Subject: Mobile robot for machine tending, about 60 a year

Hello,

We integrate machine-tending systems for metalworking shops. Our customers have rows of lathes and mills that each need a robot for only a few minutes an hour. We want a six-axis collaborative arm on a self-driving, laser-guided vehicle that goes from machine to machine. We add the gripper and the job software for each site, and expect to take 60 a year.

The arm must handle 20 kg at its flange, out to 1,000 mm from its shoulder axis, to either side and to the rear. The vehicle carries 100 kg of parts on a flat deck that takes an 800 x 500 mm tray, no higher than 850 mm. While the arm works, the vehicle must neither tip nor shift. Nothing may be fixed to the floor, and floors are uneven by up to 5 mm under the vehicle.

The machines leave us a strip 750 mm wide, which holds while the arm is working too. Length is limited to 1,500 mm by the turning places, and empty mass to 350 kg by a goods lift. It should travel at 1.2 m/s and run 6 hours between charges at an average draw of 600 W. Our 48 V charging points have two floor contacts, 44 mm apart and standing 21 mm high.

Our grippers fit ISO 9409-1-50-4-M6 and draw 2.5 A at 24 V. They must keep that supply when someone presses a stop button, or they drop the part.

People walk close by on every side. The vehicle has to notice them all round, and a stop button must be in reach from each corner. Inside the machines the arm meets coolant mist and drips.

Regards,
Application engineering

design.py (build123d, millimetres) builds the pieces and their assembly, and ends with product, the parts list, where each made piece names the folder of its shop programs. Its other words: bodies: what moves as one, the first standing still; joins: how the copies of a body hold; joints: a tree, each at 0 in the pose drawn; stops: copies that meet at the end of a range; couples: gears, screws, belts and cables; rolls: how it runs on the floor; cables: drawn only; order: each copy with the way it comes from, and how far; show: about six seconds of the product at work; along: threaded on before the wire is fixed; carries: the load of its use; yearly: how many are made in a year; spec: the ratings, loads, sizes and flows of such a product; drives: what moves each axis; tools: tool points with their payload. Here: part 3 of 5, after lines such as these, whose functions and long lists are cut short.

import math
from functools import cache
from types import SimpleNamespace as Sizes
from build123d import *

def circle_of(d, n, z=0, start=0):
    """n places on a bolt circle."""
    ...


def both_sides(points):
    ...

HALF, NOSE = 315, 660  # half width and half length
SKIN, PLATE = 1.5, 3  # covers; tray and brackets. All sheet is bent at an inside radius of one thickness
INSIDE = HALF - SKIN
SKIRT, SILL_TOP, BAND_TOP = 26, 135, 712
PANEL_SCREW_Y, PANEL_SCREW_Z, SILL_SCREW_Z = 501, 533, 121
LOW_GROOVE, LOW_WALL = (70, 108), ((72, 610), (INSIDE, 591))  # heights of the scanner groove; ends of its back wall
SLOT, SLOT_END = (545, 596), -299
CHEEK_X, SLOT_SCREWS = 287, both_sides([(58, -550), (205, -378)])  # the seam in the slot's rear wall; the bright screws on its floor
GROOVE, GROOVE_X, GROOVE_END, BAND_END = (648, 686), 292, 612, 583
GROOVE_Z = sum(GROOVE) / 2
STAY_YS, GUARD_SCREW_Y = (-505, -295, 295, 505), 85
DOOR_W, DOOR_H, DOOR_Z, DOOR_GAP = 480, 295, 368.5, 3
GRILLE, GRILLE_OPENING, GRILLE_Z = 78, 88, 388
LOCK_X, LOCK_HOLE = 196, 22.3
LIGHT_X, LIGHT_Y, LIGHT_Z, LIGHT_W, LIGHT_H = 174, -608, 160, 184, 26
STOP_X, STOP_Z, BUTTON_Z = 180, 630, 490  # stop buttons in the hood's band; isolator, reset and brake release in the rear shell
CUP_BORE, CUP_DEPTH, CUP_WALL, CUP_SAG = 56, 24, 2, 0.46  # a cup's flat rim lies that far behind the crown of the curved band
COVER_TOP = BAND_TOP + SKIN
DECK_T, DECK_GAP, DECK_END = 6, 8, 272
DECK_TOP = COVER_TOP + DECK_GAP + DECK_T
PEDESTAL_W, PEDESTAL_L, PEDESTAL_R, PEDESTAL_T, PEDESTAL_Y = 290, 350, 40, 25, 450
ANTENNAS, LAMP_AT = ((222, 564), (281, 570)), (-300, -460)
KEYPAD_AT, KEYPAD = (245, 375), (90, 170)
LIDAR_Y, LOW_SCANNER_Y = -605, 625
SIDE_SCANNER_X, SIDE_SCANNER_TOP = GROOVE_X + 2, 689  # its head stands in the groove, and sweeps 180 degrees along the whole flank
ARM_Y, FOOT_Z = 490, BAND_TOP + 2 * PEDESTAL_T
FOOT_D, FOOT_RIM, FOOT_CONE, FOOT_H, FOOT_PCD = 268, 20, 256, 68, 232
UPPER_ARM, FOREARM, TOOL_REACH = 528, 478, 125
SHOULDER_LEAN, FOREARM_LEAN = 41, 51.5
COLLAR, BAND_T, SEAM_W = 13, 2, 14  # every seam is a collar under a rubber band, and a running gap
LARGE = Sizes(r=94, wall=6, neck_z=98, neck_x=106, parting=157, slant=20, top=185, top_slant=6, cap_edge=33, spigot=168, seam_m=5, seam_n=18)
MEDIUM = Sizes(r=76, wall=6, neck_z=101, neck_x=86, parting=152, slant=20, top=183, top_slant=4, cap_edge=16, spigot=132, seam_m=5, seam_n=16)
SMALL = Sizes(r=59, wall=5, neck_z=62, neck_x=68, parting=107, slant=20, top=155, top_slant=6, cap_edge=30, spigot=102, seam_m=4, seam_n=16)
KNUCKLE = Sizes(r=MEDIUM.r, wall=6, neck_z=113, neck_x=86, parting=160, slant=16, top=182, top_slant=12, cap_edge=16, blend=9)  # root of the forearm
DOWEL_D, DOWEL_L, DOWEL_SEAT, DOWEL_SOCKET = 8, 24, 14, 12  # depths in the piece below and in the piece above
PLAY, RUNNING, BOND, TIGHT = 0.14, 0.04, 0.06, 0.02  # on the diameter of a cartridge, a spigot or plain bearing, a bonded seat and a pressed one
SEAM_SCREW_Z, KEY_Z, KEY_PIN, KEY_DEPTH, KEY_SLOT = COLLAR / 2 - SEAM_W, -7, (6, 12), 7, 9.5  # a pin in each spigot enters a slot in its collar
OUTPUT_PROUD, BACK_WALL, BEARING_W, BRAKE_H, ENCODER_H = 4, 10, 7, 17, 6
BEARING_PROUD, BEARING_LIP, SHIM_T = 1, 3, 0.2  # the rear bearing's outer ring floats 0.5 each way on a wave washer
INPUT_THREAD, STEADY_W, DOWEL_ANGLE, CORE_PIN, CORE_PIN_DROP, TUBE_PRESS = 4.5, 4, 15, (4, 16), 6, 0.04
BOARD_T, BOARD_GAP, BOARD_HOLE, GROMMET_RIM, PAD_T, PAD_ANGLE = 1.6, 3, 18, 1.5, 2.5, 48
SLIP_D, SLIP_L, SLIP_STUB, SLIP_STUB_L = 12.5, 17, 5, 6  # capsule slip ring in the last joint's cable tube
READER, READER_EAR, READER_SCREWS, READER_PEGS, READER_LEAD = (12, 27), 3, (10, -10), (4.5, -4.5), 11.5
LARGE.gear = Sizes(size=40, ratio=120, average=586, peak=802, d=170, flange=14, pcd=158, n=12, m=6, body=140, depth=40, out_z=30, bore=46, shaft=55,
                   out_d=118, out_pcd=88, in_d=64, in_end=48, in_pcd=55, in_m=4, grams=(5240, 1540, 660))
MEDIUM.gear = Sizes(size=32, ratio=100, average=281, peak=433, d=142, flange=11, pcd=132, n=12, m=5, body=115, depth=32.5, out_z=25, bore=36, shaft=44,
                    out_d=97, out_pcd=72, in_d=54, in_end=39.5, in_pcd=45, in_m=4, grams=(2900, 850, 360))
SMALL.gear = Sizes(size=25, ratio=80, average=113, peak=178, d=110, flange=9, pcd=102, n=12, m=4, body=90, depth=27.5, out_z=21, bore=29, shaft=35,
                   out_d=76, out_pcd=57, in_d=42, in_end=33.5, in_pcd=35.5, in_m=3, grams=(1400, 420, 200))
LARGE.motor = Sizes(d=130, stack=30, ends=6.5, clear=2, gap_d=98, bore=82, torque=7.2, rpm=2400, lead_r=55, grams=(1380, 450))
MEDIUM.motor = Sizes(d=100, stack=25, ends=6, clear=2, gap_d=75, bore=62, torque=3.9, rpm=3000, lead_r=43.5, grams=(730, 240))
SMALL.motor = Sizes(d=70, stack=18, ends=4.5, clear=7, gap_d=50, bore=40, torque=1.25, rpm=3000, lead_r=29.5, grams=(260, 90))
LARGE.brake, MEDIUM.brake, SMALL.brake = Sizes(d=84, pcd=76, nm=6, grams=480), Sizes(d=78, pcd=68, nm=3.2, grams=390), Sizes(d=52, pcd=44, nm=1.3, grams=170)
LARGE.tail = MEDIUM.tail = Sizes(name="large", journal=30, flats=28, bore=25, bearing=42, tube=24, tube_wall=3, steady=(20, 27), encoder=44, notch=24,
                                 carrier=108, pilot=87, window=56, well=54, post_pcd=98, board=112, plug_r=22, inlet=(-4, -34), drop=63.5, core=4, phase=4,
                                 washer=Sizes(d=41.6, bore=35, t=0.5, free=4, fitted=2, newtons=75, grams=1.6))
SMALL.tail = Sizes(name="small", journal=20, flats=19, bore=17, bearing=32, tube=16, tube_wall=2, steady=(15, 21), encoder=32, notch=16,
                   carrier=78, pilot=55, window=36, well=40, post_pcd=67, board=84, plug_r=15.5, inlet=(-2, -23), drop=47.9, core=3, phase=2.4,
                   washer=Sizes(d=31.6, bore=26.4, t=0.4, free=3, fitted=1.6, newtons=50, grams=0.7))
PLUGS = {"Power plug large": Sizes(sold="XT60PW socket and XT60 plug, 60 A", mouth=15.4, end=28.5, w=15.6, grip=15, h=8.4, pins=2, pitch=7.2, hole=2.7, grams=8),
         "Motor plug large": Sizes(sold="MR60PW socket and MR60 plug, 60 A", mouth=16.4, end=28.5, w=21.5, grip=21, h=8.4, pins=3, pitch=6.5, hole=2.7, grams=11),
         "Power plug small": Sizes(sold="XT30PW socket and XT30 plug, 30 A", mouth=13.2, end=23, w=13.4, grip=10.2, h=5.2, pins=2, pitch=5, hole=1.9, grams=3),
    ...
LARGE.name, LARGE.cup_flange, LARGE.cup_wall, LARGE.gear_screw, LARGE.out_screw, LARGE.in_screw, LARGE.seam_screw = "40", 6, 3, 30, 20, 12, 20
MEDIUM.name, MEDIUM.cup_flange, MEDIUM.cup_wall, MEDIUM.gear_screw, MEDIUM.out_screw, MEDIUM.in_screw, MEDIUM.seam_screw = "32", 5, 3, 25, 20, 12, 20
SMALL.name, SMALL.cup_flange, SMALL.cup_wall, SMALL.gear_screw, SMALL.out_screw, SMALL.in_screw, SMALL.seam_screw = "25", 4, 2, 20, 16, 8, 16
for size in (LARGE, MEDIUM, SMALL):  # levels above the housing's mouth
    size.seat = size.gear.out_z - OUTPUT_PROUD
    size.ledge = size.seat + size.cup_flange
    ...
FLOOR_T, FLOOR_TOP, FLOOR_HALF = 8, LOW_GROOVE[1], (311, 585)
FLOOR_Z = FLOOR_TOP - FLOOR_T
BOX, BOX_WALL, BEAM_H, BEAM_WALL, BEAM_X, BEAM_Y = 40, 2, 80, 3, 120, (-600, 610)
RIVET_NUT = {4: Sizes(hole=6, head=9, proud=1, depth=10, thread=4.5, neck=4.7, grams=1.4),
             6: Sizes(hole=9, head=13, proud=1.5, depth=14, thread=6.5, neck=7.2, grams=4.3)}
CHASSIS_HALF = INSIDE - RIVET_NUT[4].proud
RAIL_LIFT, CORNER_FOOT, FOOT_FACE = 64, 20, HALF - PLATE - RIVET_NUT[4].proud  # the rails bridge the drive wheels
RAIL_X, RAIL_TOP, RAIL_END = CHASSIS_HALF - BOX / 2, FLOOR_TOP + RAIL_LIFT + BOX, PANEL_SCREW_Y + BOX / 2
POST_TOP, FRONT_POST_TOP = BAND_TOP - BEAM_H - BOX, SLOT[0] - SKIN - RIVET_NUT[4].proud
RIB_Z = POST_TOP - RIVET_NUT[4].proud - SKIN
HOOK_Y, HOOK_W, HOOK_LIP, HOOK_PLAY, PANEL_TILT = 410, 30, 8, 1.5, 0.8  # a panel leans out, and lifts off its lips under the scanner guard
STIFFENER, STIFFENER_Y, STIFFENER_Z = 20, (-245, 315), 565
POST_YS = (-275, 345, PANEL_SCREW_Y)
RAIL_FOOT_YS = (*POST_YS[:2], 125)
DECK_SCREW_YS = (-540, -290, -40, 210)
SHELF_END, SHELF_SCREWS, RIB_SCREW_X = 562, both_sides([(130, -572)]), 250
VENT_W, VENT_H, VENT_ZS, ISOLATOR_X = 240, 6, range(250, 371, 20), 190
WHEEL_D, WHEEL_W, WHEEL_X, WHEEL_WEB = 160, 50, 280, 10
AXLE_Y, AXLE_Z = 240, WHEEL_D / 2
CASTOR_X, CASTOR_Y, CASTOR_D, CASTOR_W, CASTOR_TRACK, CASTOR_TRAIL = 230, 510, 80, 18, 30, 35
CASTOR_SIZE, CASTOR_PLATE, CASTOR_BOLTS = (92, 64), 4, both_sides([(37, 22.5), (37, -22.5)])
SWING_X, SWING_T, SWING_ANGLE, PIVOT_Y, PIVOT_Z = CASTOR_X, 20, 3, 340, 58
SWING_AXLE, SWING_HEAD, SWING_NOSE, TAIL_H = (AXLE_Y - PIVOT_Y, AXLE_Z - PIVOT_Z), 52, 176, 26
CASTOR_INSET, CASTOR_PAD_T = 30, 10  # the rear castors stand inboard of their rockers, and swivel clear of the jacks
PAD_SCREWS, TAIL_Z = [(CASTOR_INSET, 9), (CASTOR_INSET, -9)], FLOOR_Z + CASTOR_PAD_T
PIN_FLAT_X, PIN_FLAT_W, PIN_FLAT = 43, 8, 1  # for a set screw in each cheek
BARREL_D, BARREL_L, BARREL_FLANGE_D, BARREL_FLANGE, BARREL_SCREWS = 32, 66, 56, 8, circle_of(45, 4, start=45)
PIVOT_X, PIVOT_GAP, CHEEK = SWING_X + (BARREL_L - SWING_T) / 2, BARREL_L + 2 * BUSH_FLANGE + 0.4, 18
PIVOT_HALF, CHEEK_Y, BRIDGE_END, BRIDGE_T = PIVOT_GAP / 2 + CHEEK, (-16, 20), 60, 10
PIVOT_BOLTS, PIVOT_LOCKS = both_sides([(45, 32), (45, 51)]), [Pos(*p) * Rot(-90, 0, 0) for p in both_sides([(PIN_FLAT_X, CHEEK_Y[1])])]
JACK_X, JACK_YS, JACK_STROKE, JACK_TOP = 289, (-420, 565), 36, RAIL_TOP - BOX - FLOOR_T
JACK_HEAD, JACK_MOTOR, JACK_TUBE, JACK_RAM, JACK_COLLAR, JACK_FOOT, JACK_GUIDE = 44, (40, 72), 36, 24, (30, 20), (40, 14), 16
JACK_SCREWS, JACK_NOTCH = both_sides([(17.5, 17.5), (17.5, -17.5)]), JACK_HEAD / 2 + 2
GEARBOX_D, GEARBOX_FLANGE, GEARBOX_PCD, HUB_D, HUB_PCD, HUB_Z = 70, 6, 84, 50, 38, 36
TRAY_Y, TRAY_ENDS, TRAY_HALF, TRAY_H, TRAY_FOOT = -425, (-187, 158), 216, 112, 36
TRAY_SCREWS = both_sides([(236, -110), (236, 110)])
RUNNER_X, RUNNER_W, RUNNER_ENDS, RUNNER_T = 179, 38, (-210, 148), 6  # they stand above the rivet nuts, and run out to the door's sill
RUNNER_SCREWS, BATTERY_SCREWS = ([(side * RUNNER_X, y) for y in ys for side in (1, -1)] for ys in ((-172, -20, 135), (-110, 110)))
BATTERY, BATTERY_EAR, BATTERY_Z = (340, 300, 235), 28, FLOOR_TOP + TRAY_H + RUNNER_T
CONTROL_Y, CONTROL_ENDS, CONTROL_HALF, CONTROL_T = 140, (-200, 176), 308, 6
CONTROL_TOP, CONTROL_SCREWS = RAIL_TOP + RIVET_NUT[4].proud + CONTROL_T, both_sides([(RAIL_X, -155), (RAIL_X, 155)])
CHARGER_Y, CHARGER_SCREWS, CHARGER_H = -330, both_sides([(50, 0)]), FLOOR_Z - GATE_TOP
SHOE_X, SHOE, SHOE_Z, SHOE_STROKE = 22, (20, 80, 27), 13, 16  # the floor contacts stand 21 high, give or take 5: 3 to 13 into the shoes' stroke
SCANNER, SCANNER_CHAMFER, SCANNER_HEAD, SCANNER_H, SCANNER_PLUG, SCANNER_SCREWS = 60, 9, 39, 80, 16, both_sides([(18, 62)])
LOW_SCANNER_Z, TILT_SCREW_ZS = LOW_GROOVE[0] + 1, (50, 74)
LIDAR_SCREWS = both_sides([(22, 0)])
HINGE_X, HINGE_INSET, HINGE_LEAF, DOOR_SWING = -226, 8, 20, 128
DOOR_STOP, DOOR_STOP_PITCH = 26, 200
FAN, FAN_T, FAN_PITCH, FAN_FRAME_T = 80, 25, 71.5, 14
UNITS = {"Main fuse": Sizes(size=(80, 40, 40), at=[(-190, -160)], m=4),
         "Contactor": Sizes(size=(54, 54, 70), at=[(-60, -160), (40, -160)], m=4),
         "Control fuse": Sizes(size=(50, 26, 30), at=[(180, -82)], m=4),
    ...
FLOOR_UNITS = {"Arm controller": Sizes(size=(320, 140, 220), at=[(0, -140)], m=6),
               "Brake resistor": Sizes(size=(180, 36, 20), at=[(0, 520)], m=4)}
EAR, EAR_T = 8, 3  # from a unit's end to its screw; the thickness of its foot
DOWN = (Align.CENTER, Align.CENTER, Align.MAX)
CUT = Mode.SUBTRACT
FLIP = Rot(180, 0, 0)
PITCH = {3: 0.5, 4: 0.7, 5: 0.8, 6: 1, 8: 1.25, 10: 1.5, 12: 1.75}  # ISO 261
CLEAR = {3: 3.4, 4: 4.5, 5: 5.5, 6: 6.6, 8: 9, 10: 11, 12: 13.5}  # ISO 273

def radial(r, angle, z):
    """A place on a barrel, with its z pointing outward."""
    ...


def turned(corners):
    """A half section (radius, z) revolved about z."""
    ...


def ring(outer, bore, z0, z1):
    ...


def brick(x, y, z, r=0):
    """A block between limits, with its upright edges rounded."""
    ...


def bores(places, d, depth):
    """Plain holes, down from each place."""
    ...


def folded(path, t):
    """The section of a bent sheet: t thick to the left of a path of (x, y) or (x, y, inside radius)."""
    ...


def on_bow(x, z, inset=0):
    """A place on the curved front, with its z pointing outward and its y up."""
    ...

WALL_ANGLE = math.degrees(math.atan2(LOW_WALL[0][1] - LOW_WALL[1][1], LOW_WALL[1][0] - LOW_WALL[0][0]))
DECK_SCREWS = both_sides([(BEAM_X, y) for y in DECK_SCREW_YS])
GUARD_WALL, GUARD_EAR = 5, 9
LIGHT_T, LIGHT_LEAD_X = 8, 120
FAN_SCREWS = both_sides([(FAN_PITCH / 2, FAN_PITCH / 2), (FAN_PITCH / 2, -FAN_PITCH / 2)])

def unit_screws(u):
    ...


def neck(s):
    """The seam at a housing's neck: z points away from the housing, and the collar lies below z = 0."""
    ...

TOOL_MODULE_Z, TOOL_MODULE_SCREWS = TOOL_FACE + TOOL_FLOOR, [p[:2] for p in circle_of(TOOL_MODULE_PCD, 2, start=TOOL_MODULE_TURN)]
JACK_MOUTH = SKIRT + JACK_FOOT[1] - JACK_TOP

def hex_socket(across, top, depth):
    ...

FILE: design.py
def make_fan():
    with BuildPart() as fan:
        add(brick((-FAN / 2, FAN / 2), (-FAN / 2, FAN / 2), (-FAN_T, 0), 4))
        Hole(FAN / 2 - 2)
        Cylinder(16, FAN_T, align=DOWN)
        with Locations((0, 0, 1.5 - FAN_T)):
            with PolarLocations(27, 4):
                Box(24, 4, 3)
        with Locations((0, 0, -11)):
            with PolarLocations(25, 7):
                Box(22, 1.2, 18, rotation=(40, 0, 0))
        add(bores([(x, y, 0) for x, y in FAN_SCREWS], CLEAR[4], FAN_T), mode=CUT)
    return fan.part


def make_hinge_leaf(fixed):
    """Half of a weld-on hinge about z, with its flat toward +x; the door's half lies above z = 0."""
    r, way = HINGE_INSET - SKIN - 0.05, -1 if fixed else 1
    with BuildPart() as leaf:
        with BuildSketch(Plane.XY.offset(-DOOR_GAP * fixed)):
            Circle(r - 0.5)
            Rectangle(r, 8, align=(Align.MIN, Align.CENTER))
        extrude(amount=way * HINGE_LEAF)
        if fixed:
            add([ring(10, 0, -DOOR_GAP, -0.05), ring(6, 0, -1, 15)])
        else:
            add(ring(6.1, 0, 0, 16), mode=CUT)
    return leaf.part


LOCK_DEPTH = 18


def make_lock_body():
    with BuildPart() as body:
        add(turned([(7.05, -LOCK_DEPTH), (11, -LOCK_DEPTH), (11, 0), (19, 0), (19, 3), (16, 7), (11.05, 7), (11.05, 2), (7.05, 2)]))
    return body.part


def make_lock_plug():
    with BuildPart() as plug:
        add([ring(22, 0, 2.05, 7), ring(14, 0, -LOCK_DEPTH - 0.1, 3), brick((-4, 4), (-4, 4), (-LOCK_DEPTH - 3, -LOCK_DEPTH))])
        add(brick((-1, 1), (-6, 6), (3, 7)), mode=CUT)
        add(bores([Pos(0, 0, -LOCK_DEPTH - 3) * FLIP], 5, 12), mode=CUT)
    return plug.part


def make_lock_tongue():
    back = -LOCK_DEPTH - 0.1 - PLATE
    with BuildPart() as tongue:
        extrude(Plane.XZ * folded([(-10, back), (24, back), (40, -6.6), (58, -6.6)], PLATE), 9, both=True)
        add(brick((-4, 4), (-4, 4), (back, 0)), mode=CUT)
    return tongue.part


def make_nut(m, across, h):
    with BuildPart() as nut:
        add(hex_socket(across, h, h))
        Hole(m / 2)
    return nut.part


def make_rivet_nut(m):
    """As sold, without its knurl; once set, its neck folds to a collar behind the wall"""
    n = RIVET_NUT[m]
    with BuildPart() as nut:
        add([ring(n.head, m, 0, n.proud), ring(n.hole, m, -n.depth, 0)])
        add(ring(n.neck, 0, n.thread - n.depth, n.proud), mode=CUT)
    return nut.part


def make_sleeve(outer, bore, z0, z1):
    with BuildPart() as sleeve:
        add(ring(outer, bore, z0, z1))
    return sleeve.part


HEAD = {3: 5.5, 4: 7, 5: 8.5, 6: 10, 8: 13, 12: 18}
KEY = {3: 2.5, 4: 3, 5: 4, 6: 5, 8: 6, 12: 10}

def make_screw(kind, m, length):
    """kind: ISO4762 cap, ISO7380 button or ISO10642 countersunk head."""
    r = m / 2
    head = {"ISO4762": lambda: [(r, 0), (HEAD[m] / 2, 0), (HEAD[m] / 2, m), (0, m)],
            "ISO7380": lambda: [(r, 0), (0.95 * m, 0), (0.9 * m, 0.2 * m), (0.45 * m, 0.55 * m), (0, 0.55 * m)],
            "ISO10642": lambda: [(r, -0.62 * m), (1.12 * m, 0), (0, 0)]}[kind]()
    with BuildPart() as screw:
        add(turned([(0, -length), (r, -length), *head]))
        add(hex_socket(KEY[m] if kind == "ISO4762" else round(1.25 * m) / 2, head[-1][1], 0.45 * m), mode=CUT)
    return screw.part


# ---------------------------------------------------------------- the arm as it stands
# Each J is a joint's housing; each OUT is the link that its output flange turns with.
FOOT = Pos(0, ARM_Y, FOOT_Z)
J1 = OUT1 = FOOT * Pos(0, 0, FOOT_H)
OUT2 = J1 * neck(LARGE)
J2 = OUT2 * Rot(0, 0, -SHOULDER_LEAN)
UPPER_SPAN = UPPER_ARM - LARGE.neck_x - MEDIUM.neck_x - 2 * SEAM_W
UPPER_START = J2 * neck(LARGE)
UPPER_END = UPPER_START * Pos(0, 0, UPPER_SPAN) * FLIP
J3 = UPPER_END * neck(MEDIUM).inverse()
OUT3 = J3 * Rot(0, 0, SHOULDER_LEAN + FOREARM_LEAN - 180)
ROOT = OUT3 * Pos(0, 0, COLLAR - SEAM_W) * FLIP
FORE_SPAN = FOREARM - KNUCKLE.neck_x - SMALL.neck_x - 2 * SEAM_W
FORE_START = ROOT * neck(KNUCKLE)
FORE_END = FORE_START * Pos(0, 0, FORE_SPAN) * FLIP
J4 = FORE_END * neck(SMALL).inverse()
OUT4 = J4 * Rot(0, 0, FOREARM_LEAN)
J5 = OUT4 * neck(SMALL).inverse()
OUT5 = J5 * Rot(0, 0, 90)
J6 = OUT6 = OUT5 * neck(SMALL).inverse()
MODULE_AT = OUT6 * Pos(0, 0, TOOL_MODULE_Z)


# ---------------------------------------------------------------- pieces, their places and their order
BLUE, GREY, SILVER = "#24548f paint", "#c9c9c7 paint", "#b2b3b5 paint"
STEEL, SHEET, ALU, CASTING = "mild steel S235", "steel DC01", "aluminium 6061-T6", "aluminium A356"  # the foundry treats its castings to T6
PIECES, PLACES, BODIES, JOINS, JOINTS, COUPLES, DRIVES, STOPS, WHEELS, FEET = {}, {}, {"frame": []}, [], [], [], [], [], [], []


def made(material, finish, *names, **more):
    for name in names:
        PIECES[name] = {"folder": name.lower().replace(" ", "_"), "material": material, "finish": finish, **more}


def bought(name, sold_as, material, finish, grams, threads=(), **more):
    PIECES[name] = {"bought": sold_as, "material": material, "finish": finish, "grams": grams, **({"threads": list(threads)} if threads else {}), **more}


def point(place, p=(0, 0, 0)):
    return [round(v, 3) for v in (place * Pos(*p)).position]


def heading(place, way=(0, 0, 1)):
    return [round(v, 6) for v in (place * Pos(*way)).position - place.position]


def threads(places, m, depth, pitch=None, male=False):
    places = [p if isinstance(p, Location) else Pos(*p) for p in places]
    return [{"male": male, "d": m, "pitch": pitch or PITCH[m], "from": point(p), "to": point(p, (0, 0, -depth))} for p in places]


def put(piece, body, place=Pos()):
    """Places one more copy of a piece on a body, and gives its name."""
    PLACES.setdefault(piece, []).append(place)
    BODIES.setdefault(body, []).append(name := f"{piece}-{len(PLACES[piece])}")
    return name


def step(copies, way=(0, 0, 1), travel=60, place=Pos()):
    return {"put": [copies] if isinstance(copies, str) else list(copies), "from": heading(place, way), "travel": travel}


def group(name, first, *steps):
    return {"group": name, "steps": [{"put": [first]}, *steps]}


def join(how, piece, *others):
    JOINS.extend([piece, other, how] for other in others)


def driven(piece, body, places, travel):
    """Steps that put in screws along their own axes; parallel ones share a step."""
    steps = {}
    for place in places:
        steps.setdefault(tuple(heading(place)), step([], travel=travel, place=place))["put"].append(put(piece, body, place))
    return list(steps.values())


def screws(kind, m, length, body, places, base=Pos(), travel=0):
    """Every screw in metal goes in with medium threadlocker, which is not listed as a join"""
    piece = {"ISO4762": "Cap", "ISO7380": "Button", "ISO10642": "Countersunk"}[kind] + f" screw M{m}x{length}"
    PIECES[piece] = {"bought": f"{kind} M{m}x{length}", "finish": "zinc steel" if kind == "ISO10642" else "blackened steel"}
    return driven(piece, body, [base * (p if isinstance(p, Location) else Pos(*p)) for p in places], travel or length + 10)


def rivet_nuts(m, wall, places):
    """Set after coating."""
    steps = driven(f"Rivet nut M{m}", "frame", places, 25)
    join("crimp", wall, *[nut for s in steps for nut in s["put"]])
    return steps


def hinge(name, on, moves, place, **more):
    JOINTS.append({"name": name, "type": "hinge", "on": on, "moves": moves, "at": point(place), "axis": heading(place), **more})


def upside_down(points):
    return [Pos(*p) * FLIP for p in points]


def facing(origin, z_dir, x_dir):
    return Location(Plane(origin, x_dir=x_dir, z_dir=z_dir))


def on_side(side, x, y, z):
    """A place on a flank of the vehicle, with its z pointing outward."""
    return facing((side * x, y, z), (side, 0, 0), (0, 1, 0))


BELOW, AHEAD, BEHIND, SIDES, REAR = (0, 0, -1), (0, -1, 0), (0, 1, 0), (1, -1), Rot(0, 0, 180)

made(STEEL, "dark grey paint", "Base plate", "Rail", "Rail foot", "Corner foot", "Post", "Front post", "Cross tube", "Front tie", "Deck beam", "Band stay", "Jack pad")
made(STEEL, "zinc steel", "Castor pad", "Pivot hub")
made("steel C45", "bright steel", "Pivot pin")
made(STEEL, SILVER, "Pedestal plate")
made(STEEL, BLUE, "Button cup")
made(SHEET, BLUE, "Front shell", "Rear shell", "Upper shelf", "Lower shelf", "Groove wall", "Slot floor", "Slot ceiling", "Rear rib", "Band end", "Band side",
     "Top cover", "Skirt", "Sill", "Door stop")
made(SHEET, "black paint", "Scanner bracket", "Groove back")
made(SHEET, GREY, "Door", "Side panel", "Panel hook", "Panel stiffener", "Slot liner", "Slot cheek")
made(SHEET, "dark grey paint", "Battery tray", "Battery fence")
made("acetal (POM)", "white plastic", "Battery runner")
made("stainless steel 304", "#f4f4f4 paint", "Grille")
made(ALU, "#ececec paint", "Deck")
made(ALU, "aluminium", "Swing arm", "Pivot block", "Tool flange", "Control plate")
made(ALU, SILVER, "Adapter plate", "Shoulder end", "Elbow end", "Forearm end", "Upper arm tube", "Forearm tube")
made(CASTING, SILVER, "Foot", "Knuckle")
made("PA12", BLUE, "Scanner guard", "Light pocket", "Knuckle cap")
made("PA12", "dark grey paint", "Fan frame")
made("foam", "grey rubber", "Knuckle gasket", "Pedestal seal")
for size in (LARGE, MEDIUM, SMALL):
    n, g, m, b, t = size.name, size.gear, size.motor, size.brake, size.tail
    made(CASTING, SILVER, f"Housing {n}")
    made("PA12", BLUE, f"Cap {n}")
    made("foam", "grey rubber", f"Gasket {n}")
    made("rubber NBR", "#24548f plastic", f"Band {n}")
    made("rubber NBR", "#b9babc plastic", f"Grey band {n}", folder=f"band_{n}")
    made(ALU, "aluminium", f"Cartridge {n}", f"Cable tube {n}", f"Encoder carrier {t.name}")
    made("aluminium 7075-T6", "aluminium", f"Output flange {n}")  # bears the heads of class 12.9 screws, whose grip is 1.5 times the peak torque
    made("alloy steel 42CrMo4", "blackened steel", f"Motor shaft {n}")
    made("silicone", "grey rubber", f"Gap pad {t.name}")
    made("FR4", "green", f"Drive board {t.name}")
    unit = f"strain wave reducer, hollow high-torque unit {n}, {g.ratio} to 1, {g.average} N m average, {g.peak} N m peak, flange {g.d}, bore {g.bore}"
    bought(f"Reducer {n}", unit, "alloy steel", "grey steel", g.grams[0])
    bought(f"Reducer output {n}", unit, "bearing steel", "bright steel", g.grams[1], threads(upside_down(circle_of(g.out_pcd, g.n, -OUTPUT_PROUD)), g.m, size.out_thread))
    bought(f"Wave generator {n}", unit, "alloy steel", "bright steel", g.grams[2], threads(circle_of(g.in_pcd, 6, size.seat + g.in_end), g.in_m, INPUT_THREAD))
    unit = f"frameless torque motor {m.d} x {m.stack}, bore {m.bore}, {m.torque} N m, 48 V, wound for {m.rpm} rpm, with thermistor"
    bought(f"Stator {n}", unit, "laminated silicon steel", "copper", m.grams[0])
    bought(f"Rotor {n}", unit, "steel ring with neodymium magnets", "nickel", m.grams[1])
    unit = f"thin section bearing {t.journal} x {t.bearing} x {BEARING_W}, radial, clearance C3"
    bought(f"Bearing outer ring {t.name}", unit, "bearing steel", "bright steel", t.journal * 0.6)
    bought(f"Bearing inner ring {t.name}", unit, "bearing steel", "bright steel", t.journal * 0.3)
    w = t.washer
    bought(f"Wave washer {t.name}", f"wave spring washer for a {t.bearing} bearing seat, {w.d} x {w.bore} x {w.t}, {w.newtons} N at {w.fitted} high, free height {w.free}",
           "spring steel", "bright steel", w.grams, flexible=True)
    bought(f"Bearing shim {t.name}", f"hardened shim ring {w.d} x {w.bore} x {SHIM_T}", "spring steel", "bright steel", round(w.grams * SHIM_T / w.t, 1))
    unit = f"thin section bearing {t.steady[0]} x {t.steady[1]} x {STEADY_W}, radial"
    bought(f"Steady outer ring {t.name}", unit, "bearing steel", "bright steel", t.steady[0] * 0.18)
    bought(f"Steady inner ring {t.name}", unit, "bearing steel", "bright steel", t.steady[0] * 0.1)
    bought(f"Grommet {t.name}", f"slit four-hole strain relief grommet for an {BOARD_HOLE} mm hole, leads to {t.core}", "rubber NBR", "black rubber", 1)
    unit = f"spring-applied brake {b.nm} N m, 24 V, bore {t.journal}, {b.d} x {BRAKE_H}"
    bought(f"Brake {n}", unit, "steel", "blackened steel", b.grams)
    bought(f"Brake disc {n}", unit, "steel", "grey steel", b.grams // 7)
    for kind, rating in (("Motor", "incremental, 16384 steps"), ("Output", "absolute 18 bit, with batteryless turn counter")):
        unit = f"magnetic encoder ring and reader {t.encoder}, {rating}"
        bought(f"{kind} encoder ring {t.name}", unit, "steel", "dark grey steel", t.encoder - 6)
        bought(f"{kind} encoder reader {t.name}", unit, "aluminium", "black plastic", 8,
               threads([(0, y, READER_EAR) for y in READER_SCREWS], 3, READER_EAR) if kind == "Motor" else ())
for piece, plug in PLUGS.items():
    bought(piece, plug.sold, "brass", "yellow plastic" if plug.grams > 2 else "white plastic", plug.grams)
bought("Board spacer", f"aluminium spacer 6 x 3.2 x {BOARD_GAP}", "aluminium", "aluminium", 0.2)
unit = f"capsule slip ring {SLIP_D} x {SLIP_L}, 8 gold ways of 2 A, 240 V, with leads"
bought("Slip ring", unit, "PC", "black plastic", 6)
bought("Slip ring stub", unit, "PC", "black plastic", 2)
bought("Slip ring grommet", f"slit grommet for an {BOARD_HOLE} mm hole, grips {SLIP_STUB}", "rubber NBR", "black rubber", 1)
bought("Wrist fuse", "fuse 58 V 15 A in an in-line holder", "PA6", "black plastic", 9)
PIECES["Key pin"], PIECES["Core pin"] = ({"bought": f"ISO2338 {d}x{length}"} for d, length in (KEY_PIN, CORE_PIN))
CAP_SCREW = 16
bought("Lug screw", f"countersunk thread-forming screw for plastics 3 x {CAP_SCREW}", "steel", "zinc steel", 1, threads([(0, 0, -2)], 3, CAP_SCREW - 2, -1.3, True))
bought("Tool button", "sealed push button M8, 24 V", "stainless steel", "black plastic", 6, threads([(0, 0, 0)], 8, 14, male=True))
bought("Tool module", "potted tool I/O module with four sockets and bus termination, 48 V in, 24 V 3 A out, short-circuit proof", "aluminium", "black plastic", 45)
bought("Tool socket", "flush screw-in tool socket M8, 4 pins, 24 V 3 A", "brass", "black plastic", 8, threads([(0, 0, 0)], 8, 14, male=True))
unit = "servo motor 48 V 400 W with hand-release brake 1.3 N m, encoder, second safe sin/cos encoder (PL d) and planetary gearbox 16 to 1, flange output"
bought("Gear motor", unit, "steel", "black paint", 2900)
bought("Gear motor hub", unit, "steel", "bright steel", 450, threads(circle_of(HUB_PCD, 6, HUB_Z), 6, 12))
bought("Drive wheel", "polyurethane drive wheel 160 x 50, flange hub", "polyurethane", "#505050 plastic", 2800)
unit = "twin-wheel swivel castor for guided vehicles, top plate 92 x 64, 80 x 18 crowned antistatic polyurethane, trail 35, 250 kg"  # leads the chassis' charge to the floor
bought("Castor plate", unit, "steel", "zinc steel", 320)
bought("Castor fork", unit, "steel", "black paint", 420)
bought("Castor wheel", unit, "polyurethane", "black rubber", 300)
bought("Pivot bush", "flanged sintered bush 16 x 22 x 20, flange 28 x 3, ISO 2795", "sintered bronze", "bronze", 29)
unit = f"electric levelling jack (linear actuator) 48 V 100 W, stroke {JACK_STROKE}, lifts 1500 N, self-locking to 6000 N, with safe contacts for foot up and foot loaded"
bought("Jack", unit, "aluminium", "black paint", 1000)
bought("Jack foot", unit, "steel", "blackened steel", 300)
bought("Weld nut", "hexagon weld nut M8, DIN 929", STEEL, BLUE, 6, threads([(0, 0, 6.5)], 8, 6.5))
bought("Tie mount", "cable tie mount with M5 thread", "PA6", "black plastic", 3, threads([(0, 0, 0)], 5, 8))
PIECES["Slot screw"] = {"bought": "ISO4762 M5x8", "finish": "zinc steel"}
PIECES["Pivot set screw"], PIECES["Tilt screw"] = {"bought": "ISO4026 M6x12"}, {"bought": "ISO4026 M4x6"}
PIECES["Dowel"], PIECES["Tongue washer"] = {"bought": f"ISO2338 {DOWEL_D}x{DOWEL_L}"}, {"bought": "ISO7089 M5"}
bought("Battery", "lithium iron phosphate battery pack 48 V 100 Ah, with protection, management, thermistor and a fused, switched charging port", "steel", "black paint", 50000)
bought("Main fuse", "fuse 58 V 100 A in a covered holder", "PBT-GF30", "black plastic", 150)
bought("Control fuse", "fuse 58 V 10 A in a covered holder", "PBT-GF30", "black plastic", 40)
bought("Bus fuse", "fuse 58 V 5 A in a covered holder", "PBT-GF30", "black plastic", 40)
bought("Contactor", "sealed DC contactor 100 A, coil 24 V, with mirror contact", "PBT-GF30", "black plastic", 400)
bought("Converter", "DC-DC converter 48 V to 24 V, 200 W", "aluminium", "aluminium", 650)
bought("Power distributor", "fused distribution block 48 V 100 A, with precharge relay", "PA6", "grey plastic", 450)
bought("Computer", "fanless navigation computer 24 V 35 W", "aluminium", "dark grey paint", 1600)
bought("Safety controller", "safety controller 24 V 8 W, two channels, with fused 24 V outputs", "PC", "yellow plastic", 800)
bought("Motion monitor", "safe speed, ramp and standstill monitor (PL d) for two sin/cos encoders, with eight safe inputs, 24 V 3 W", "PC", "yellow plastic", 250)
bought("Jack drive", "four-channel actuator driver 48 V, 4 x 4 A, with fused outputs", "aluminium", "black paint", 250)
bought("Radio switch", "Ethernet switch with Wi-Fi client 24 V 6 W", "aluminium", "dark grey paint", 400)
bought("Inertial sensor", "six-axis inertial sensor 24 V", "aluminium", "orange paint", 50)
bought("Wheel drive", "servo drive 48 V, 12 A, 36 A peak, with 24 V logic supply, safe torque off and brake output", "aluminium", "black paint", 450)
bought("Arm controller", "arm controller for 48 V DC, limited to 60 A, with separate logic supply, two-channel safe stop, brake chopper and fan", "steel", "dark grey paint", 8500)
bought("Brake resistor", "aluminium-clad brake resistor 5 ohm", "aluminium", "aluminium", 300)
unit = "charging collector 48 V 60 A, two sprung contacts with 16 mm stroke"
bought("Charging block", unit, "PA6", "black plastic", 600)
bought("Charging contact", unit, "copper", "copper", 140)
bought("Scanner", "safety laser scanner, 270 degrees, 24 V 4 W", "aluminium", "#4a4a4a plastic", 300, threads([Pos(x, SCANNER / 2, z) * Rot(-90, 0, 0) for x, z in SCANNER_SCREWS], 4, 9))
bought("Lidar", "navigation laser scanner 24 V 5 W", "aluminium", "#4a4a4a plastic", 280, threads(upside_down([(*p, 0) for p in LIDAR_SCREWS]), 4, 9) + threads([FLIP], 12, 8, 1.5))
PIECES["Cable gland"] = {"bought": "GLAND M12", "finish": "black plastic"}
unit = "mushroom emergency stop, head 40 x 33 high, for a 22 mm hole, two NC contacts"
bought("Stop button", unit, "PA6", "#e0302c plastic", 30, threads([(0, 0, 0)], 22, 14, 1.5, True))
bought("Stop contacts", unit, "PA6", "black plastic", 40, threads([(0, 0, 0)], 22, 14, 1.5))
unit = "battery isolator switch 58 V 100 A, 22 mm mounting"
bought("Isolator knob", unit, "PA6", "black plastic", 25, threads([(0, 0, 0)], 22, 14, 1.5, True))
bought("Isolator", unit, "PA6", "black plastic", 120, threads([(0, 0, 0)], 22, 14, 1.5))
unit = "guarded push button for a 22 mm hole, two NO contacts"
bought("Release button", unit, "PA6", "black plastic", 20, threads([(0, 0, 0)], 22, 14, 1.5, True))
bought("Release contacts", unit, "PA6", "black plastic", 40, threads([(0, 0, 0)], 22, 14, 1.5))
unit = "guarded push button for a 22 mm hole, blue, lit, one NO contact"
bought("Reset button", unit, "PA6", "#2060d0 plastic", 20, threads([(0, 0, 0)], 22, 14, 1.5, True))
bought("Reset contacts", unit, "PA6", "black plastic", 40, threads([(0, 0, 0)], 22, 14, 1.5))
bought("Antenna", "stub antenna 2.4 and 5 GHz, M12 stud", "ASA", "#b8b8b8 plastic", 60, threads([(0, 0, 0)], 12, 12, male=True))
PIECES["Antenna nut"] = {"bought": "ISO4035 M12"}
bought("Lamp", "LED signal lamp M8, red, 24 V 0.3 W", "PC", "#a01820 plastic", 5, threads([(0, 0, 0)], 8, 12, male=True))
bought("Keypad", "self-adhesive membrane keypad, six keys, 24 V", "PC", "#9a9a98 plastic", 30)
bought("Light bar", "self-adhesive LED light bar, green, 24 V 1.5 W", "PC", "#6fdc9a plastic", 45)
bought("Fan", "axial fan 80 x 80 x 25, 24 V 2 W, 64 m3/h", "PBT-GF30", "black plastic", 80)
FAN_SCREW = 35
bought("Fan screw", f"thread-forming screw for plastics 4 x {FAN_SCREW}", "steel", "zinc steel", 3, threads([(0, 0, 0)], 4, FAN_SCREW, -1.8, True))
bought("Hinge pin leaf", "weld-on hinge 43 long, pin 6", STEEL, BLUE, 22)
bought("Hinge door leaf", "weld-on hinge 43 long, pin 6", STEEL, GREY, 15)
unit = "quarter-turn cabinet lock M22, with cranked tongue"
bought("Lock body", unit, "zinc", "dark grey paint", 50, threads([(0, 0, 0)], 22, LOCK_DEPTH, 1.5, True))
bought("Lock nut", unit, "steel", "zinc steel", 10, threads([(0, 0, 5)], 22, 5, 1.5))
bought("Lock plug", unit, "zinc", "chrome", 30, threads(upside_down([(0, 0, -LOCK_DEPTH - 3)]), 5, 12))
bought("Lock tongue", unit, "steel", "zinc steel", 28)
bought("Deck spacer", "aluminium spacer 20 x 6.4 x 8", "aluminium", "aluminium", 6)
PIECES["Insert"] = {"bought": "INSERT M4x8"}
for m, nut in RIVET_NUT.items():
    bought(f"Rivet nut M{m}", f"blind rivet nut M{m}, flat head, sheet 0.5-3, steel", "zinc steel", "zinc steel", nut.grams,
           threads([(0, 0, nut.thread - nut.depth)], m, nut.thread))


def chassis():
    """Arc-welded in a jig, then coated."""
    plate = put("Base plate", "frame", Pos(0, 0, FLOOR_Z))
    feet, rails, pads, posts, fronts, beams, stays, nuts = [], [], [], [], [], [], [], []
    for side in SIDES:
        x, out = side * RAIL_X, (side, 0, 0)
        row = [put(piece, "frame", facing((side * (FOOT_FACE - depth / 2), y, FLOOR_TOP), out, (0, 0, 1)))
               for piece, depth, ys in (("Corner foot", CORNER_FOOT, (PANEL_SCREW_Y, -PANEL_SCREW_Y)), ("Rail foot", BOX, RAIL_FOOT_YS)) for y in ys]
        feet += row
        rails.append(put("Rail", "frame", Pos(x, 0, RAIL_TOP - BOX / 2) * Rot(0, 0, 90)))
        pads += [put("Jack pad", "frame", Pos(side * JACK_X, y, JACK_TOP)) for y in JACK_YS]
        posts += [put("Post", "frame", facing((x, y, RAIL_TOP), out, (0, 0, 1))) for y in POST_YS]
        fronts.append(put("Front post", "frame", facing((x, -PANEL_SCREW_Y, RAIL_TOP), out, (0, 0, 1))))
        beams.append(put("Deck beam", "frame", Pos(side * BEAM_X, 0, BAND_TOP - BEAM_H / 2) * Rot(0, 0, 90)))
        stays.append([put("Band stay", "frame", facing((side * (GROOVE_X - SKIN), y, GROOVE_Z), (0, 0, 1), out)) for y in STAY_YS])
        join("weld", plate, *row)
        join("weld", rails[-1], *row, *pads[-2:], fronts[-1], *posts[-3:])
        join("weld", beams[-1], *stays[-1])
        nuts += rivet_nuts(4, rails[-1], [Pos(a, CONTROL_Y + b, RAIL_TOP) for a, b in CONTROL_SCREWS if a * side > 0])
        for foot, post, way in zip(row, (posts[-1], fronts[-1]), SIDES):
            for wall, face, z in ((foot, FOOT_FACE, SILL_SCREW_Z), (post, CHASSIS_HALF, PANEL_SCREW_Z)):
                nuts += rivet_nuts(4, wall, [on_side(side, face, way * PANEL_SCREW_Y, z)])
        nuts += rivet_nuts(6, beams[-1], [Pos(side * BEAM_X, y, BAND_TOP) for y in DECK_SCREW_YS])
    crosses = [put("Cross tube", "frame", Pos(0, y, POST_TOP + BOX / 2)) for y in POST_YS]
    for k, cross in enumerate(crosses):
        join("weld", cross, *posts[k::3], *beams)
    tie = put("Front tie", "frame", Pos(0, -PANEL_SCREW_Y, FRONT_POST_TOP - BOX / 2))
    pedestal = put("Pedestal plate", "frame", Pos(0, PEDESTAL_Y, BAND_TOP))
    join("weld", tie, *fronts)
    join("weld", pedestal, *beams)
    nuts += rivet_nuts(4, tie, [Pos(side * RIB_SCREW_X, -PANEL_SCREW_Y, FRONT_POST_TOP) for side in SIDES])
    return [{"put": [plate]}, step(feet), step(rails), step(pads, BELOW, 90), step(posts + fronts), step(tie, AHEAD), step(crosses), step(beams),
            *[step(row, (side, 0, 0)) for row, side in zip(stays, SIDES)], step(pedestal), *nuts]


def castor(name, body, x, y):
    at, fork = Pos(x, y, 0), f"{name} castor fork"
    parts = [put("Castor plate", body, at), put("Castor fork", fork, at)]
    hinge(f"{name} swivel", body, fork, at * Pos(0, 0, FLOOR_Z - 13))
    for k, side in enumerate(SIDES):
        wheel, axle = f"{name} castor wheel {k + 1}", at * Pos(side * CASTOR_TRACK / 2, CASTOR_TRAIL, CASTOR_D / 2) * Rot(0, 90, 0)
        parts.append(put("Castor wheel", wheel, axle))
        hinge(wheel, fork, wheel, axle)
        WHEELS.append([wheel, parts[-1]])
    return [step(parts, BELOW), *screws("ISO4762", 8, 12, body, upside_down([(*p, FLOOR_Z - CASTOR_PLATE) for p in CASTOR_BOLTS]), at)]


def drive_unit(name, side):
    """A rocker with its gear motor, drive wheel and rear castor, pinned into its fork on the bench."""
    arm, wheel, x, out = f"{name} swing arm", f"{name} wheel", side * SWING_X, (side, 0, 0)
    seat, pivot = (facing((x - side * SWING_T / 2, y, z), out, (0, side, 0)) for y, z in ((AXLE_Y, AXLE_Z), (PIVOT_Y, PIVOT_Z)))
    fork, under = Pos(side * PIVOT_X, PIVOT_Y, PIVOT_Z), facing((x - side * CASTOR_INSET, CASTOR_Y, FLOOR_Z), (0, 0, 1), out)
    lever, block = put("Swing arm", arm, facing((x - SWING_T / 2, PIVOT_Y, PIVOT_Z), (1, 0, 0), (0, 1, 0))), put("Pivot block", "frame", fork)
    barrel, bushes = put("Pivot hub", arm, pivot), [put("Pivot bush", arm, pivot * end) for end in (Pos(0, 0, BARREL_L), FLIP)]
    join("press", barrel, *bushes)  # s7 in H7, drawn at the nominal size
    motor, hub, tyre = put("Gear motor", arm, seat), put("Gear motor hub", wheel, seat), put("Drive wheel", wheel, seat * Pos(0, 0, HUB_Z))
    hinge(arm, "frame", arm, fork * Rot(0, 90, 0), range=[-SWING_ANGLE, SWING_ANGLE])  # the wheel 14 mm above or below the castor
    hinge(wheel, arm, wheel, Pos(side * WHEEL_X, AXLE_Y, AXLE_Z) * Rot(0, 90, 0))
    STOPS.extend([{"joint": arm, "at": -SWING_ANGLE, "between": [lever, "Base plate-1"]}, {"joint": arm, "at": SWING_ANGLE, "between": [lever, block]}])
    DRIVES.append({"joint": wheel, "by": [motor, hub], "rated": 18, "peak": 54, "speed": 1075, "brake": True})
    WHEELS.append([wheel, tyre])
    unit = group(f"{name} drive", barrel, step(bushes[0], place=pivot), step(bushes[1], BELOW, 60, pivot), step(lever, BELOW, 60, pivot),
                 *screws("ISO4762", 6, 20, arm, [(a, b, SWING_T + BARREL_FLANGE) for a, b, _ in BARREL_SCREWS], pivot, 60), step([motor, hub], BELOW, 60, seat),
                 *screws("ISO4762", 5, 20, arm, upside_down(circle_of(GEARBOX_PCD, 6, -GEARBOX_FLANGE)), seat),
                 step(tyre, place=seat), *screws("ISO4762", 6, 20, wheel, circle_of(HUB_PCD, 6, HUB_Z + WHEEL_WEB), seat),
                 step(block, travel=120), step(put("Pivot pin", "frame", fork * radial(0, 0, 0)), out, 120),
                 *driven("Pivot set screw", "frame", [fork * lock * Pos(0, 0, -PIN_FLAT) for lock in PIVOT_LOCKS], 50),
                 step(put("Castor pad", arm, under), BELOW), *screws("ISO4762", 8, 35, arm, [(*p, CASTOR_PAD_T + TAIL_H) for p in PAD_SCREWS], under),
                 *castor(f"rear {name}", arm, x - side * CASTOR_INSET, CASTOR_Y))
    return [unit, step(f"@{name} drive", BELOW, 140), *screws("ISO4762", 8, 20, "frame", upside_down([(*p, FLOOR_Z - PIVOT_Z - BRIDGE_T) for p in PIVOT_BOLTS]), fork, 60),
            *castor(f"front {name}", "frame", side * CASTOR_X, -CASTOR_Y)]


def jack_places(side):
    """The front one's motor lies along the rail, and the rear one's points inboard."""
    return [facing((side * JACK_X, y, JACK_TOP), (0, 0, 1), motor) for y, motor in zip(JACK_YS, (BEHIND, (-side, 0, 0)))]


def jacks(flank, side):
    steps = []
    for end, at in zip(("front", "rear"), jack_places(side)):
        FEET.append(name := f"{end} {flank} jack")
        pair = [put("Jack", "frame", at), put("Jack foot", name, at)]
        JOINTS.append({"name": name, "type": "slide", "on": "frame", "moves": name, "at": point(at, (0, 0, JACK_MOUTH + JACK_GUIDE / 2)), "axis": list(BELOW), "range": [0, JACK_STROKE]})
        STOPS.extend({"joint": name, "at": limit, "between": pair} for limit in (0, JACK_STROKE))
        DRIVES.append({"joint": name, "by": pair, "rated": 1500, "peak": 2500, "speed": 15, "brake": True})  # the spindle locks itself
        steps += [step(pair, (side, 0, 0), 130), *screws("ISO4762", 5, 50, "frame", upside_down([(*p, -JACK_HEAD) for p in JACK_SCREWS]), at, 150)]
    return steps


def mounted_units(units, plate):
    steps = [step([put(name, "frame", plate * Pos(*p)) for name, u in units.items() for p in u.at], travel=130)]
    for m in sorted({u.m for u in units.values()}):
        steps += screws("ISO4762", m, 8 if m == 4 else 10, "frame", [(*p, EAR_T) for u in units.values() if u.m == m for p in unit_screws(u)], plate)
    return steps


CONTROLS, FLOOR = Pos(0, CONTROL_Y, CONTROL_TOP), Pos(0, 0, FLOOR_TOP)


def electrics():
    block = Pos(0, CHARGER_Y, FLOOR_Z)
    collector = [put("Charging block", "frame", block)]
    for name, side in zip(("right shoe", "left shoe"), SIDES):
        at = Pos(side * SHOE_X, CHARGER_Y, SHOE_Z)
        collector.append(put("Charging contact", name, at))
        pair = [collector[0], collector[-1]]
        JOINTS.append({"name": name, "type": "slide", "on": "frame", "moves": name, "at": point(at, (0, 0, SHOE[2])), "axis": [0, 0, 1], "range": [0, SHOE_STROKE], "holds_by": pair})
        STOPS.append({"joint": name, "at": SHOE_STROKE, "between": pair})
    tray, pack = Pos(0, TRAY_Y, FLOOR_TOP), Pos(0, TRAY_Y, BATTERY_Z)
    top = tray * Pos(0, 0, TRAY_H)
    stool, fence = put("Battery tray", "frame", tray), put("Battery fence", "frame", top)
    join("weld", stool, fence)
    return [step(collector, BELOW), *screws("ISO4762", 6, 16, "frame", upside_down([(*p, -10) for p in CHARGER_SCREWS]), block),
            *mounted_units(FLOOR_UNITS, FLOOR),
            group("controls", put("Control plate", "frame", CONTROLS * Pos(0, 0, -CONTROL_T)), *mounted_units(UNITS, CONTROLS)),
            {"put": ["@controls"], "path": [[0, 0, 10], [660, 0, 0]]}, *screws("ISO7380", 4, 16, "frame", CONTROL_SCREWS, CONTROLS, 150),
            group("tray", stool, step(fence), *rivet_nuts(6, stool, [top * Pos(*p) for p in BATTERY_SCREWS]),
                  step([put("Battery runner", "frame", top * Pos(side * RUNNER_X, 0, 0)) for side in SIDES]), *screws("ISO10642", 4, 10, "frame", RUNNER_SCREWS, pack)),
            step("@tray", AHEAD, 360), *screws("ISO4762", 6, 10, "frame", [(*p, PLATE) for p in TRAY_SCREWS], tray),
            step(put("Battery", "frame", pack), AHEAD, 380), *screws("ISO4762", 6, 25, "frame", [(*p, EAR_T) for p in BATTERY_SCREWS], pack)]


def cup_place(end, side):
    return end * on_bow(side * STOP_X, STOP_Z, SKIN + CUP_SAG)


def end_module(shell, end):
    """What nose and tail share: the steps that weld it, and those that fit it out after coating."""
    upper, lower = put("Upper shelf", "frame", end * Pos(0, 0, FLOOR_TOP)), put("Lower shelf", "frame", end * Pos(0, 0, LOW_GROOVE[0] - SKIN))
    (x0, y0), (x1, y1) = LOW_WALL
    walls = [put("Groove wall", "frame", end * Pos(side * (x0 + x1) / 2, -(y0 + y1) / 2, sum(LOW_GROOVE) / 2) * Rot(0, 0, side * WALL_ANGLE) * Rot(-90, 0, 0)) for side in SIDES]
    bracket = put("Scanner bracket", "frame", end * Pos(0, SCANNER / 2 - LOW_SCANNER_Y, FLOOR_TOP + SKIN))
    skirt, back = put("Skirt", "frame", end), put("Groove back", "frame", end * Pos(0, 0, LOW_GROOVE[0]))
    join("weld", shell, upper, skirt)
    join("weld", skirt, lower)
    nuts = [put("Weld nut", "frame", end * Pos(*p, FLOOR_TOP + SKIN)) for p in SHELF_SCREWS]
    join("weld", upper, bracket, back, *walls, *nuts)
    welding = [step(upper, BEHIND, 150, end), step(nuts), step(walls, BEHIND, 100, end), step([skirt, back], BELOW, 50, end), step(lower, BELOW, 50, end),
               step(bracket, BEHIND, 100, end)]
    scanner = end * Pos(0, -LOW_SCANNER_Y, LOW_SCANNER_Z)
    fitting = [step(put("Scanner", "frame", scanner), AHEAD, 80, end),
               *screws("ISO4762", 4, 10, "frame", [Pos(x, SCANNER / 2 + PLATE, z) * Rot(-90, 0, 0) for x, z in SCANNER_SCREWS], scanner),
               *driven("Tilt screw", "frame", [scanner * Pos(0, SCANNER / 2 + 6, z) * Rot(-90, 0, 0) for z in TILT_SCREW_ZS], 20)]
    return welding, fitting


def shelf_screws(end):
    """From below, through the base plate."""
    return screws("ISO4762", 8, 16, "frame", upside_down([(*p, FLOOR_Z) for p in SHELF_SCREWS]), end, 80)


FAN_AT, LOCK_AT = on_bow(0, GRILLE_Z), on_bow(LOCK_X, DOOR_Z)

ISOLATOR_AT, RESET_AT, RELEASE_AT = (REAR * on_bow(x, BUTTON_Z) for x in (ISOLATOR_X, 0, -ISOLATOR_X))
SAG = 0.15  # of the curved sheet behind a flat nut


def nose():
    shell = put("Front shell", "frame")
    welding, fitting = end_module(shell, Pos())
    floor, liner = put("Slot floor", "frame", Pos(0, 0, SLOT[0] - SKIN)), put("Slot liner", "frame", Pos(0, 0, SLOT[0]))
    ceiling, door = put("Slot ceiling", "frame", Pos(0, 0, SLOT[1])), put("Door", "door")
    cheeks = [put("Slot cheek", "frame", Pos(side * (INSIDE + CHEEK_X) / 2, SLOT_END, sum(SLOT) / 2) * Rot(-90, 0, 0)) for side in SIDES]
    join("weld", floor, shell, liner, *cheeks)
    join("weld", ceiling, liner, *cheeks)
    for way in SIDES:
        at = on_bow(HINGE_X, DOOR_Z - way * DOOR_H / 2, HINGE_INSET) * facing((0, 0, 0), (0, way, 0), (0, 0, 1))
        leaves = [put("Hinge pin leaf", "frame", at), put("Hinge door leaf", "door", at)]
        join("weld", shell, leaves[0])
        join("weld", door, leaves[1])
        welding.append(step(leaves, BEHIND, 120))
    stops = [put("Door stop", "frame", on_bow((DOOR_W + DOOR_GAP) / 2, DOOR_Z + way * DOOR_STOP_PITCH / 2, SKIN + 0.09)) for way in SIDES]
    join("weld", shell, *stops)
    STOPS.append({"joint": "door", "at": 0, "between": [door, stops[0]]})
    welding += [step(stops, BEHIND), step(door, AHEAD), step(floor), step([liner, *cheeks]), step(ceiling)]
    hinge("door", "frame", "door", on_bow(HINGE_X, DOOR_Z, HINGE_INSET) * Rot(90, 0, 0), range=[0, DOOR_SWING], after={"lock": 90}, holds_by="hand")
    hinge("lock", "door", "lock", LOCK_AT, range=[0, 90], holds_by=["Lock body-1", "Lock plug-1"])
    tongue_end = LOCK_AT * Pos(0, 0, -LOCK_DEPTH - 0.1 - PLATE) * FLIP
    fitting += [step([put("Lock body", "door", LOCK_AT), put("Lock plug", "lock", LOCK_AT)], place=LOCK_AT),
                step(put("Lock nut", "door", LOCK_AT * Pos(0, 0, -SKIN - SAG) * FLIP), BELOW, 30, LOCK_AT), step(put("Lock tongue", "lock", LOCK_AT), BELOW, 30, LOCK_AT),
                step(put("Tongue washer", "lock", tongue_end), place=tongue_end), *screws("ISO4762", 5, 10, "lock", [(0, 0, 1)], tongue_end)]
    frame, grille = put("Fan frame", "door", FAN_AT), put("Grille", "door", FAN_AT * Pos(0, 0, -SKIN))
    join("glue", frame, door, grille)
    fitting += [step(frame, BEHIND), step(grille, AHEAD), step(put("Fan", "door", FAN_AT * Pos(0, 0, -FAN_FRAME_T)), BEHIND),
                *driven("Fan screw", "door", [FAN_AT * Pos(*p, -FAN_FRAME_T - FAN_T) * FLIP for p in FAN_SCREWS], 40)]
    lights = []
    for name, side in zip(("right", "left"), SIDES):
        at = facing((side * LIGHT_X, LIGHT_Y + LIGHT_T, LIGHT_Z), AHEAD, (side, 0, 0))
        pocket, bar = put("Light pocket", "frame", at), put("Light bar", "frame", at)
        join("glue", pocket, shell, bar)
        lights.append(group(f"{name} light", pocket, step(bar, AHEAD, 80)))
        fitting.append(step(f"@{name} light", BEHIND, 140))
    lidar = Pos(0, LIDAR_Y, SLOT[0])
    fitting += [step(put("Lidar", "frame", lidar), AHEAD, 110), *screws("ISO4762", 4, 8, "frame", upside_down([(*p, -SKIN) for p in LIDAR_SCREWS]), lidar),
                *driven("Cable gland", "frame", [lidar * FLIP], 12)]
    return [*lights, group("nose", shell, *welding, *fitting), step("@nose", AHEAD, 340), *shelf_screws(Pos()),
            *screws("ISO7380", 4, 12, "frame", [(side * RIB_SCREW_X, -PANEL_SCREW_Y, SLOT[0]) for side in SIDES]),
            *driven("Slot screw", "frame", [Pos(*p, SLOT[0]) for p in SLOT_SCREWS], 70),
            step([put("Tie mount", "frame", Pos(*p, SLOT[0] - SKIN)) for p in SLOT_SCREWS], BELOW, 50)]


def tail():
    shell = put("Rear shell", "frame", REAR)
    welding, fitting = end_module(shell, REAR)
    rib, corners = put("Rear rib", "frame", REAR * Pos(0, 0, RIB_Z)), both_sides([(RIB_SCREW_X, PANEL_SCREW_Y)])
    join("weld", shell, rib)
    fitting += rivet_nuts(4, rib, [Pos(*p, RIB_Z + SKIN) for p in corners])
    for at, head, block in ((ISOLATOR_AT, "Isolator knob", "Isolator"), (RESET_AT, "Reset button", "Reset contacts"), (RELEASE_AT, "Release button", "Release contacts")):
        fitting += [step(put(head, "frame", at), place=at), step(put(block, "frame", at * Pos(0, 0, -SKIN - SAG)), BELOW, 20, at)]
    return [group("tail", shell, *welding, step(rib), *fitting), step("@tail", BEHIND, 160), *shelf_screws(REAR),
            *screws("ISO7380", 4, 12, "frame", [(*p, POST_TOP + BOX_WALL) for p in corners], travel=60)]


def guard_place(side):
    return Pos(side * SIDE_SCANNER_X, 0, SIDE_SCANNER_TOP) * Rot(0, 0, side * 90)


def side_scanner_place(side):
    return guard_place(side) * Rot(0, 180, 0)


def hood():
    cover = put("Top cover", "frame", Pos(0, 0, BAND_TOP))
    sides, ends = ([put(piece, "frame", place) for place in (Pos(), REAR)] for piece in ("Band side", "Band end"))
    join("weld", cover, *sides, *ends)
    for end in ends:
        join("weld", end, *sides)
    aside, steps = [], [step(sides, BELOW), step(ends[0], AHEAD), step(ends[1], BEHIND)]
    cups = [cup_place(end, side) for end in (Pos(), REAR) for side in SIDES]
    for k, at in enumerate(cups):
        join("weld", ends[k // 2], cup := put("Button cup", "frame", at))
        steps.append(step(cup, BELOW, 40, at))
    for name, side in zip(("right", "left"), SIDES):
        at = side_scanner_place(side)
        ears = [on_side(side, GROOVE_X - SKIN, way * GUARD_SCREW_Y, GROOVE_Z) for way in SIDES]
        guard, inserts = put("Scanner guard", "frame", guard_place(side)), [put("Insert", "frame", ear) for ear in ears]
        join("press", guard, *inserts)  # knurled, and melted in
        aside.append(group(f"{name} scanner", guard, step(inserts, (side, 0, 0), 20), step(put("Scanner", "frame", at), travel=90),
                           *screws("ISO4762", 4, 10, "frame", [Pos(x, SCANNER / 2 + GUARD_WALL, z) * Rot(-90, 0, 0) for x, z in SCANNER_SCREWS], at)))
        steps += [step(f"@{name} scanner", (-side, 0, 0)), *screws("ISO7380", 4, 8, "frame", [ear * Pos(0, 0, SKIN) for ear in ears])]
    keypad = put("Keypad", "frame", Pos(*KEYPAD_AT, COVER_TOP))
    seal = put("Pedestal seal", "frame", Pos(0, PEDESTAL_Y, COVER_TOP))
    join("glue", cover, keypad, seal)  # self-adhesive
    steps += [step([keypad, *[put("Antenna", "frame", Pos(*p, COVER_TOP)) for p in ANTENNAS]]),
              {"put": [put("Antenna nut", "frame", Pos(*p, BAND_TOP) * FLIP) for p in ANTENNAS], "path": [[0, 0, -14], [-20, 0, 0], [0, 0, -130]]}]
    for at in cups:
        floor = at * Pos(0, 0, -CUP_DEPTH)
        steps += [step(put("Stop button", "frame", floor), place=floor), step(put("Stop contacts", "frame", floor * Pos(0, 0, -CUP_WALL)), BELOW, 30, floor)]
    return [*aside, group("hood", cover, *steps), step("@hood", travel=160), step(seal),
            *screws("ISO7380", 4, 8, "frame", [on_side(side, GROOVE_X, y, GROOVE_Z) for side in SIDES for y in STAY_YS]),
            step([put("Deck spacer", "frame", Pos(*p, COVER_TOP)) for p in DECK_SCREWS]), step(put("Deck", "frame", Pos(0, 0, DECK_TOP - DECK_T))),
            *screws("ISO10642", 6, 30, "frame", [(*p, DECK_TOP) for p in DECK_SCREWS]), step(put("Lamp", "frame", Pos(*LAMP_AT, DECK_TOP)))]


def side_covers():
    steps = []
    for name, side, turn in zip(("right", "left"), SIDES, (Pos(), REAR)):
        at, low = (Location(Plane.YZ.offset(HALF - t if side > 0 else -HALF)) for t in (SKIN, PLATE))
        panel, hooks = put("Side panel", "frame", at), [put("Panel hook", "frame", turn * Pos(INSIDE, way * HOOK_Y, RAIL_TOP)) for way in SIDES]
        angle = put("Panel stiffener", "frame", Pos(side * INSIDE, sum(STIFFENER_Y) / 2, STIFFENER_Z) * turn)
        join("weld", panel, angle, *hooks)
        swung_in = {"put": [f"@{name} panel"], "turn": {"at": [side * HALF, 0, SILL_TOP], "axis": [0, side, 0], "angle": PANEL_TILT}, "path": [[0, 0, HOOK_LIP + 1], [side * 80, 0, 0]]}
        steps += [step(put("Sill", "frame", low), (side, 0, 0)), group(f"{name} panel", panel, step([angle, *hooks], (-side, 0, 0))), swung_in,
                  *screws("ISO7380", 4, 16, "frame", [on_side(side, HALF, way * PANEL_SCREW_Y, SILL_SCREW_Z) for way in SIDES]),
                  *screws("ISO7380", 4, 12, "frame", [on_side(side, HALF, way * PANEL_SCREW_Y, PANEL_SCREW_Z) for way in SIDES])]
    return steps


def key_pin(s, spigot, body, at):
    """Clocks a seam, and shares its torque with the screws."""
    place = at * radial((s.spigot - RUNNING) / 2 - KEY_DEPTH, 0, KEY_Z)
    join("press", spigot, pin := put("Key pin", body, place))  # all pins are m6 in H7, drawn at the nominal size
    return step(pin, travel=20, place=place)
